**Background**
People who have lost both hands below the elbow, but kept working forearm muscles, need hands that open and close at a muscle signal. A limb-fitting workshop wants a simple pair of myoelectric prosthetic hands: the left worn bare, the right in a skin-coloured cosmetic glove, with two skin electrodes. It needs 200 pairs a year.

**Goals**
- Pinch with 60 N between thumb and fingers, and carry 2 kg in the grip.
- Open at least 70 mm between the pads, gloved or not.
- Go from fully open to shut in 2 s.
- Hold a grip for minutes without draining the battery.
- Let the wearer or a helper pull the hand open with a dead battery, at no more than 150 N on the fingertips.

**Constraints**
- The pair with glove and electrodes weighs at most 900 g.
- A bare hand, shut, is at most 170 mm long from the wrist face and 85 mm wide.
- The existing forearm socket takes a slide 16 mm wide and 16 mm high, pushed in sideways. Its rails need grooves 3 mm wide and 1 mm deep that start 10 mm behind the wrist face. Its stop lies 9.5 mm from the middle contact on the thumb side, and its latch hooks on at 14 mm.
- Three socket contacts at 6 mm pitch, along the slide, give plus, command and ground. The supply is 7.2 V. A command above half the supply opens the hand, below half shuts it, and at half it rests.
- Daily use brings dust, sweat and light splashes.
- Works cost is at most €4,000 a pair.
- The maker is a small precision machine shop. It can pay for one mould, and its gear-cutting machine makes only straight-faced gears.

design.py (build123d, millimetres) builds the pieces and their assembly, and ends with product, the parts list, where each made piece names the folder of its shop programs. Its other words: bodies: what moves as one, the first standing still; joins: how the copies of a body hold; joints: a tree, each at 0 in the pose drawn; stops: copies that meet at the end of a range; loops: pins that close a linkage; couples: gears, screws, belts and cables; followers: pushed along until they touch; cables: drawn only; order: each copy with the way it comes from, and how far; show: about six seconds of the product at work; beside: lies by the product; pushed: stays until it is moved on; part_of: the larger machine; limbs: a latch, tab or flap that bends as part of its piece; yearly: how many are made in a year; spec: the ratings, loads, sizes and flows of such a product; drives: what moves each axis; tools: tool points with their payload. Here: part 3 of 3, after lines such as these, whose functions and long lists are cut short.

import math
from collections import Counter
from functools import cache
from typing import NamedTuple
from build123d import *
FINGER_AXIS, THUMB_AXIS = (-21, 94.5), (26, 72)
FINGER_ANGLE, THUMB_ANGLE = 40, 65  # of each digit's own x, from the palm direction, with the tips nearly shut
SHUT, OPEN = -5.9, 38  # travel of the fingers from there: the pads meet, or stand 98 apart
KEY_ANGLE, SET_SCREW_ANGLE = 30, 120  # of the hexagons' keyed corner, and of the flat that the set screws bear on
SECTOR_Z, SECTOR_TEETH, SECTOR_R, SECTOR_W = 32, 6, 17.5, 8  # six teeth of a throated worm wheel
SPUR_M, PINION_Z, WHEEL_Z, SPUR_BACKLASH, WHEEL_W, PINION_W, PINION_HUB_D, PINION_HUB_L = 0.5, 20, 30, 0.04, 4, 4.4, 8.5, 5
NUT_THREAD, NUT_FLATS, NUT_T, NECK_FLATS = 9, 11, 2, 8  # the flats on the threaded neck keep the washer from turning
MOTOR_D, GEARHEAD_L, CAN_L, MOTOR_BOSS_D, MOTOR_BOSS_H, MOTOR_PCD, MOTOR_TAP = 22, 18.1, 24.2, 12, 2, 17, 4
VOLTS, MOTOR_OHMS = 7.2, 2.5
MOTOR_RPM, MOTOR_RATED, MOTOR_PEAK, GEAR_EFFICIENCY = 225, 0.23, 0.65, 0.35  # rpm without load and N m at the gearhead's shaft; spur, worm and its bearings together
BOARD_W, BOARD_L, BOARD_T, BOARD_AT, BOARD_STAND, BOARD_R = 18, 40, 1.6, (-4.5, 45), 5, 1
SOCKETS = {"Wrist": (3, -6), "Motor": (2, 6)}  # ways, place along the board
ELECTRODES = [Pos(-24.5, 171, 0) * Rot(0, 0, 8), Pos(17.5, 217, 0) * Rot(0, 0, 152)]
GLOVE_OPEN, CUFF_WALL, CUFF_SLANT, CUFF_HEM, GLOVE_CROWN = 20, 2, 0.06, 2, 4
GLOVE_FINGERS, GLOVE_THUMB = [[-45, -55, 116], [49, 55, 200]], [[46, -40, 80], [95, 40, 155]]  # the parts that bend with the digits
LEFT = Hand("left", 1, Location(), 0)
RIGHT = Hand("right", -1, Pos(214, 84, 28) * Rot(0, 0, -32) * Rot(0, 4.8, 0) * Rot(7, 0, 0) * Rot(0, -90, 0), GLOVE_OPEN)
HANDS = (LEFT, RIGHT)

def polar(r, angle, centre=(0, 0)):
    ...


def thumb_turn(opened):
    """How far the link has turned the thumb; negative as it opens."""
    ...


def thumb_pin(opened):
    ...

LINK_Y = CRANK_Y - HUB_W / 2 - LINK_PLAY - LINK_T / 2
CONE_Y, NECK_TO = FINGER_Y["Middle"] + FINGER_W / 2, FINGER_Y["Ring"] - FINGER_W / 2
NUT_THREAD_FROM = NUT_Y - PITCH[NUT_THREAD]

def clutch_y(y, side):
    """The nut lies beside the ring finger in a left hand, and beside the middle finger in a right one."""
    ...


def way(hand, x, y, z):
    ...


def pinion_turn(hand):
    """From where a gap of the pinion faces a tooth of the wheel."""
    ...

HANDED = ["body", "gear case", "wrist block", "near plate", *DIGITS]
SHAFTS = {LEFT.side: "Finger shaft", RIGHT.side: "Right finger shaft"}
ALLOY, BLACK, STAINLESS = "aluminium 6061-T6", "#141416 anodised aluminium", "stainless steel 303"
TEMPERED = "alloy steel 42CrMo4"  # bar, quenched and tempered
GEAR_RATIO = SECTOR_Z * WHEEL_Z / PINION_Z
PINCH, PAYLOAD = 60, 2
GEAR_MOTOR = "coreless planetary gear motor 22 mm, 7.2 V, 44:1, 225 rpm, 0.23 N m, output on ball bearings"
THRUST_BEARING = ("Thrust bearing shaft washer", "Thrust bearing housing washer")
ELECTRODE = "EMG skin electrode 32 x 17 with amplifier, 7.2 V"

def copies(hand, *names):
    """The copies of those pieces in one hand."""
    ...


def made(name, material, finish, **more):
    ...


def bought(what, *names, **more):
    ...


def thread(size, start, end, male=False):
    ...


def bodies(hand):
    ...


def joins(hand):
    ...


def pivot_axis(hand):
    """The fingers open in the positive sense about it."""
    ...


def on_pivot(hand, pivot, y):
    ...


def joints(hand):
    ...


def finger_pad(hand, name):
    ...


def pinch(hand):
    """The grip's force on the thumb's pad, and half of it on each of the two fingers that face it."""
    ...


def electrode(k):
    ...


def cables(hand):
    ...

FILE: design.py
def order(hand):
    def put(*names, come=None, travel=20, which=slice(None)):
        step = {"put": [name if name[0] == "@" else copy for name in names for copy in ([name] if name[0] == "@" else copies(hand, name)[which])]}
        return {**step, "from": way(hand, *come), "travel": travel} if come else step

    def group(name, *steps):
        return {"group": f"{hand.name} {name}", "steps": list(steps)}

    def built(name):
        return f"@{hand.name} {name}"

    palm, back, far, near, top, wrist = (1, 0, 0), (-1, 0, 0), (0, 1, 0), (0, -1, 0), (0, 0, 1), (0, 0, -1)
    first, second = slice(0, 1), slice(1, 2)
    finger_back, hub_side = polar(1, FINGER_ANGLE + hand.opened + SET_SCREW_ANGLE), polar(1, pinion_turn(hand))
    behind_hub, nut_side = (finger_back[0], 0, finger_back[1]), (0, hand.side, 0)
    return [
        group("wrist", put("wrist block"), put("Insulator", come=wrist), put("Contact", come=wrist)),
        group("motor", put("Gear motor", "Motor shaft"), put("Motor plate", come=top), put("Motor washer", come=top), put("Motor screw", come=top), put("Pinion", come=top),
              put("Pinion set screw", come=(hub_side[0], hand.side * hub_side[1], 0))),
        group("hood", put("Worm hood"), put("Worm bush", come=top)),
        group("drive", put("gear case"), put("Case dowel", come=wrist), put("Plate dowel", come=far), put("Web bush", come=top),
              put(*THRUST_BEARING, come=top, which=second), put("Worm", come=top, travel=30), put(*THRUST_BEARING, come=wrist, which=first), put("Shim", come=wrist),
              put("Wheel", come=wrist), put("Wheel washer", come=wrist), put("Wheel screw", come=wrist), put(built("hood"), come=top, travel=30),
              put("Hood screw", come=top), put(built("motor"), come=wrist), put("Case screw", come=wrist), put("Tie screw", come=top)),
        group("link", put("Link"), put("Link bush", come=near)),
        group("crank", put("Crank"), put(built("link"), come=near), put("Link pin", come=near, which=first), put("Link clip", come=top, which=first)),
        group("fingers", put("Finger shaft"), *(put(name, come=nut_side, travel=45) for name in ("Sector", "Clutch washer", "Clutch spring", "Clutch nut")), put("ring finger", come=far, travel=40),
              *(put(name, come=near, travel=40) for name in ("middle finger", built("crank"), "index finger")),
              put("Finger set screw", come=behind_hub, which=slice(0, 3)), put("Crank set screw", come=behind_hub)),
        group("board", put("Driver board"), put("Wrist socket", "Motor socket", come=near), put("Standoff", come=far), put("Board screw", come=near)),
        group("far side", put("Far plate"), put("Finger bush", come=near, which=second)),
        group("near side", put("near plate"), put("Finger bush", come=far, which=first), put("Thumb pin", come=near, travel=40), put("Thumb spacer", come=far, travel=40)),
        group("thumb", put("thumb"), put("Thumb bush", come=near, which=first), put("Thumb bush", come=far, which=second)),
        put("body", come=top), put("Wire bush", come=top, travel=55), put("Wrist dowel", come=wrist), put("Body dowel", come=top), put("Near dowel", come=near),
        put(built("wrist"), come=wrist), put("Wrist screw", come=wrist, travel=25),
        put(built("drive"), come=top, travel=50), put("Body screw", come=top),
        put(built("fingers"), come=back, travel=100),
        put(built("far side"), come=far), put("Far plate screw", come=far),
        put("little finger", come=far), put("Finger set screw", come=behind_hub, which=slice(3, 4)),
        put(built("board"), come=palm, travel=30), put("Standoff screw", come=far),
        put("Wrist plug", "Motor plug", come=palm), put("Palm cover", come=palm, travel=30), put("Cover screw", come=palm),
        put(built("thumb"), come=palm, travel=30), put("Link pin", come=near, which=second), put("Link clip", come=top, which=second),
        put(built("near side"), come=near, travel=40), put("Near plate screw", "Pivot washer", come=near), put("Pivot screw", come=near), put("Thumb clip", come=palm),
        *([{"put": ["Inner hand-1"], "from": way(hand, *wrist), "travel": 100}] if hand == RIGHT else []),
        put("Collar washer", come=near), put("Collar screw", "Knuckle screw", come=near),
    ]


MOTOR_TAPS = [polar(MOTOR_PCD / 2, angle) for angle in range(0, 360, 90)]
PIECES = [
    *(made(f"{hand.name.title()} {name}", ALLOY, BLACK) for hand in HANDS for name in HANDED),
    *(made(name, ALLOY, BLACK) for name in ("Far plate", "Palm cover", "Motor plate", "Worm hood", "Crank", "Thumb spacer")),
    *(made(name, TEMPERED, "blackened steel", threads=[thread(NUT_THREAD, *((0, 0, clutch_y(y, side)) for y in (NECK_TO, NUT_THREAD_FROM)), male=True)]) for side, name in SHAFTS.items()),
    *(made(name, TEMPERED, "blackened steel") for name in ("Link pin", "Wheel", "Pinion")),
    made("Thumb pin", STAINLESS, "stainless steel"),
    made("Link", "aluminium 7075-T6", BLACK),
    made("Insulator", "acetal (POM)", "black plastic"),
    made("Contact", "brass C360", "gold"),
    made("Sector", "phosphor bronze", "bronze"),  # hard-drawn CuSn8
    made("Clutch washer", "spring steel", "steel"),
    made("Worm", "case-hardening steel 16MnCr5", "steel"),
    made("Driver board", "FR4", "green plastic"),
    made("Inner hand", "PA12", "black plastic"),
    made("Glove", "silicone", "#e8ad88 rubber"),
    bought(GEAR_MOTOR, "Gear motor", finish="steel", material="steel", grams=65, threads=[thread(2.5, (x, y, 0), (x, y, -MOTOR_TAP)) for x, y in MOTOR_TAPS]),
    bought(GEAR_MOTOR, "Motor shaft", finish="steel", material="steel", grams=2),
    *(bought("ball thrust bearing F6-12M, 6 x 12 x 4.5, 1600 N static", name, finish="steel", material="bearing steel 100Cr6", grams=grams) for name, grams in zip(THRUST_BEARING, (1.3, 0.8))),
    bought("shim ring 6 x 12 x 0.2, steel, DIN 988", "Shim", finish="steel", material="steel", grams=0.13),
    bought("disc spring DIN 2093 A, 18 x 9.2 x 1, 1250 N", "Clutch spring", finish="blackened steel", material="spring steel", grams=1.5),
    bought("thin hexagon nut M9x0.75, 11 across flats, 2 thick, steel", "Clutch nut", finish="zinc steel", material="steel", grams=0.7, threads=[thread(NUT_THREAD, (0, 0, 0), (0, 0, NUT_T))]),
    bought("wrapped composite bush 4 x 5.5 x 3", "Worm bush", "Link bush", finish="steel", material="steel", grams=0.25),
    bought("wrapped composite bush 6 x 8 x 4", "Web bush", finish="steel", material="steel", grams=0.7),
    bought("flanged plain bush 6 x 8 x 4, flange 12, plastic", "Finger bush", "Thumb bush", finish="dark grey plastic", material="PA6", grams=0.2),
    bought("flanged plain bush 6 x 8 x 8, flange 12, plastic", "Wire bush", finish="dark grey plastic", material="PA6", grams=0.3),
    bought("DIN6799 5", "Thumb clip", flexible=True),
    bought("DIN6799 3.2", "Link clip", flexible=True),
    *(bought(f"JST S{ways}B-EH header, {ways} ways, 3 A", f"{name} socket", finish="white plastic", material="PA6", grams=0.2) for name, (ways, _) in SOCKETS.items()),
    *(bought(f"JST EHR-{ways} plug, 3 A", f"{name} plug", finish="white plastic", material="PA6", grams=0.2) for name, (ways, _) in SOCKETS.items()),
    bought("hexagon standoff M2 x 5, female-female, 4 across flats, brass", "Standoff", finish="brass", material="brass", grams=0.5,
           threads=[thread(2, (0, 0, end), (0, 0, BOARD_STAND / 2)) for end in (0, BOARD_STAND)]),
    bought("ISO7045 M2x5", "Standoff screw", finish="stainless steel"),
    bought("ISO7045 M2x4", "Board screw"),
    bought("small washer M2.5, ISO 7092", "Motor washer", finish="stainless steel", material="stainless steel", grams=0.05),
    bought("ISO4762 M2.5x16", "Tie screw"),
    bought("ISO2338 2x5", "Near dowel"),
    bought("ISO4762 M2.5x20", "Wrist screw", finish="stainless steel"),
    bought("ISO2338 2x6", "Wrist dowel", "Body dowel", "Case dowel", "Plate dowel"),
    bought("ISO7380 M2.5x8", "Motor screw", "Case screw", "Body screw"),
    bought("ISO4762 M2x6", "Hood screw"),
    bought("ISO7380 M2.5x6", "Knuckle screw", finish="stainless steel"),
    bought("ISO7380 M3x6", "Cover screw", "Wheel screw", finish="stainless steel"),
    bought("ISO7380 M3x8", "Far plate screw", "Near plate screw", finish="stainless steel"),
    bought("ISO7380 M4x6", "Pivot screw", finish="stainless steel"),
    bought("ISO4762 M5x10", "Collar screw", finish="stainless steel"),
    *(bought(f"ISO7089 M{size}", f"{name} washer", finish="stainless steel") for name, size in (("Wheel", 3), ("Pivot", 4), ("Collar", 5))),
    bought("ISO4026 M3x3", "Finger set screw", "Crank set screw", "Pinion set screw"),
    bought(ELECTRODE, "Electrode case", finish="grey plastic", material="ABS", grams=2.5),
    bought(ELECTRODE, "Electrode base", finish="dark grey plastic", material="ABS", grams=1),
    bought(ELECTRODE, "Electrode contact", finish="gold", material="brass", grams=0.4),
]

product = {
    "name": "Myoelectric prosthetic hands, a pair",
    "yearly": 200,
    "part_of": "myoelectric forearm prosthesis",
    "pieces": {name: entry for entries in PIECES for name, entry in entries.items()},
    "bodies": {"frame": [], **bodies(LEFT), **bodies(RIGHT)},
    # Screws in metal and the clutch's nut are also set with medium threadlocker, and dowels with retaining compound
    # The last 20 mm of the left thumb, index and middle finger are dipped in liquid rubber, 0.5 mm thick
    "joins": joins(LEFT) + joins(RIGHT),
    "joints": joints(LEFT) + joints(RIGHT),
    "loops": [{"between": [f"{h.name} link", f"{h.name} thumb"], "at": on_pivot(h, thumb_pin(h.opened), LINK_Y), "axis": pivot_axis(h)} for h in HANDS],
    "limbs": [
        {"name": "glove fingers", "of": "Glove-1", "box": GLOVE_FINGERS, "at": on_pivot(RIGHT, FINGER_AXIS, 0), "axis": pivot_axis(RIGHT), "range": [SHUT - GLOVE_OPEN, OPEN - GLOVE_OPEN]},
        {"name": "glove thumb", "of": "Glove-1", "box": GLOVE_THUMB, "at": on_pivot(RIGHT, THUMB_AXIS, 0), "axis": pivot_axis(RIGHT),
         "range": [math.floor(thumb_turn(OPEN) - thumb_turn(GLOVE_OPEN)), math.ceil(thumb_turn(SHUT) - thumb_turn(GLOVE_OPEN))]},
    ],
    "couples": [  # listed from the driven axis back; the power runs from the motor to the fingers, which can't turn the worm
        *({"follows": f"{h.name} worm", "drive": f"{h.name} fingers", "ratio": -SECTOR_Z, "between": copies(h, "Worm", "Sector")} for h in HANDS),
        *({"follows": f"{h.name} motor", "drive": f"{h.name} worm", "ratio": -WHEEL_Z / PINION_Z, "between": copies(h, "Pinion", "Wheel")} for h in HANDS),
    ],
    "followers": [  # each sleeve of the glove goes with the digit inside it
        {"joint": "glove fingers", "between": ["glove fingers", "Right little finger-1"], "pushed": True},
        {"joint": "glove thumb", "between": ["glove thumb", "Right thumb-1"], "pushed": True},
    ],
    "stops": [{"joint": f"{h.name} {joint}", "at": end - h.opened, "between": copies(h, *pair)} for h in HANDS for joint in ("fingers", "clutch")
              for end, pair in ((SHUT, ("index finger", "thumb")), (OPEN, ("Crank", "gear case")))],
    "drives": [{"joint": f"{h.name} fingers", "by": copies(h, "Gear motor", "Motor shaft"), "rated": round(MOTOR_RATED * GEAR_RATIO * GEAR_EFFICIENCY, 1),
                "peak": round(MOTOR_PEAK * GEAR_RATIO * GEAR_EFFICIENCY, 1), "speed": round(MOTOR_RPM * 6 / GEAR_RATIO), "brake": False} for h in HANDS],
    "tools": [{"on": copies(h, "index finger")[0], "at": finger_pad(h, "Index"), "payload_kg": PAYLOAD} for h in HANDS],
    # Electrics of each hand. Battery, fuse and on/off switch are in the wearer's forearm socket, with the two electrodes.
    #   7.2 V, 2.6 A at stall: contacts 1 and 3, red and black wire, wrist plug J1, reverse-polarity switch Q1, rail VM.
    #   3.3 V, 5 mA: regulator U2 from VM, for the controller U1.
    #   Muscle signal, which the socket forms from both electrodes: contact 2, yellow wire, J1, divider R2 and R3, U1.
    #   From 55 to 90% of the supply it opens the hand, from 45 down to 10% it shuts it. R11 holds an open input at half, where the motor stands;
    #   it also stands outside those bands, which mean a short or a dead amplifier.
    #   Motor, 1 A rated and 2.6 A at stall: bridge Q2 to Q5, motor plug J2, red and black wire. U1 cuts it off on the shunt R1's reading, at 2.1 A
    #   as it shuts, 13% under the clutch's torque, and at 1 A as it opens. If the signal stays on at the open stop, a full pulse slips the clutch back into time.
    #   U1 lets the motor come to rest before it reverses. U1's program is not part of this design.
    #   Ground reaches the frame through one standoff and a bare spot on the far plate, so the frame screens the muscle signal.
    #   The wires are soldered to the motor, and to the contacts before these are pressed in, because the heat would melt the insulator.
    #   Each is led through the insulator and then crimped; the crimped ends pass the wire bush before they are clicked into the plug.
    #   No brake and no encoder: the worm holds the grip, and the current shows the ends of travel.
    #   The board is lacquered, all but its sockets and the standoff that takes ground to the frame.
    "cables": cables(LEFT) + cables(RIGHT),
    "order": [*order(LEFT), *order(RIGHT), {"put": ["Glove-1"], "from": way(RIGHT, 0, 0, 1), "travel": 200},
              *({"put": electrode(k), "from": [0, 0, 1], "travel": 20} for k in range(len(ELECTRODES)))],
    "beside": [copy for k in range(len(ELECTRODES)) for copy in electrode(k)],
    "show": [
        {"move": {"left fingers": left, "right fingers": right, "left clutch": 0, "right clutch": 0}, "seconds": seconds}
        for left, right, seconds in ((OPEN, 8, 1.5), (14, -6, 1), (OPEN, 8, 1), (SHUT, -18, 1.7), (0, 0, 1.2))
    ],
    "spec": {
        "volts": VOLTS,
        "grams": 900,
        "loads": [load for h in HANDS for load in pinch(h)],
    },
}
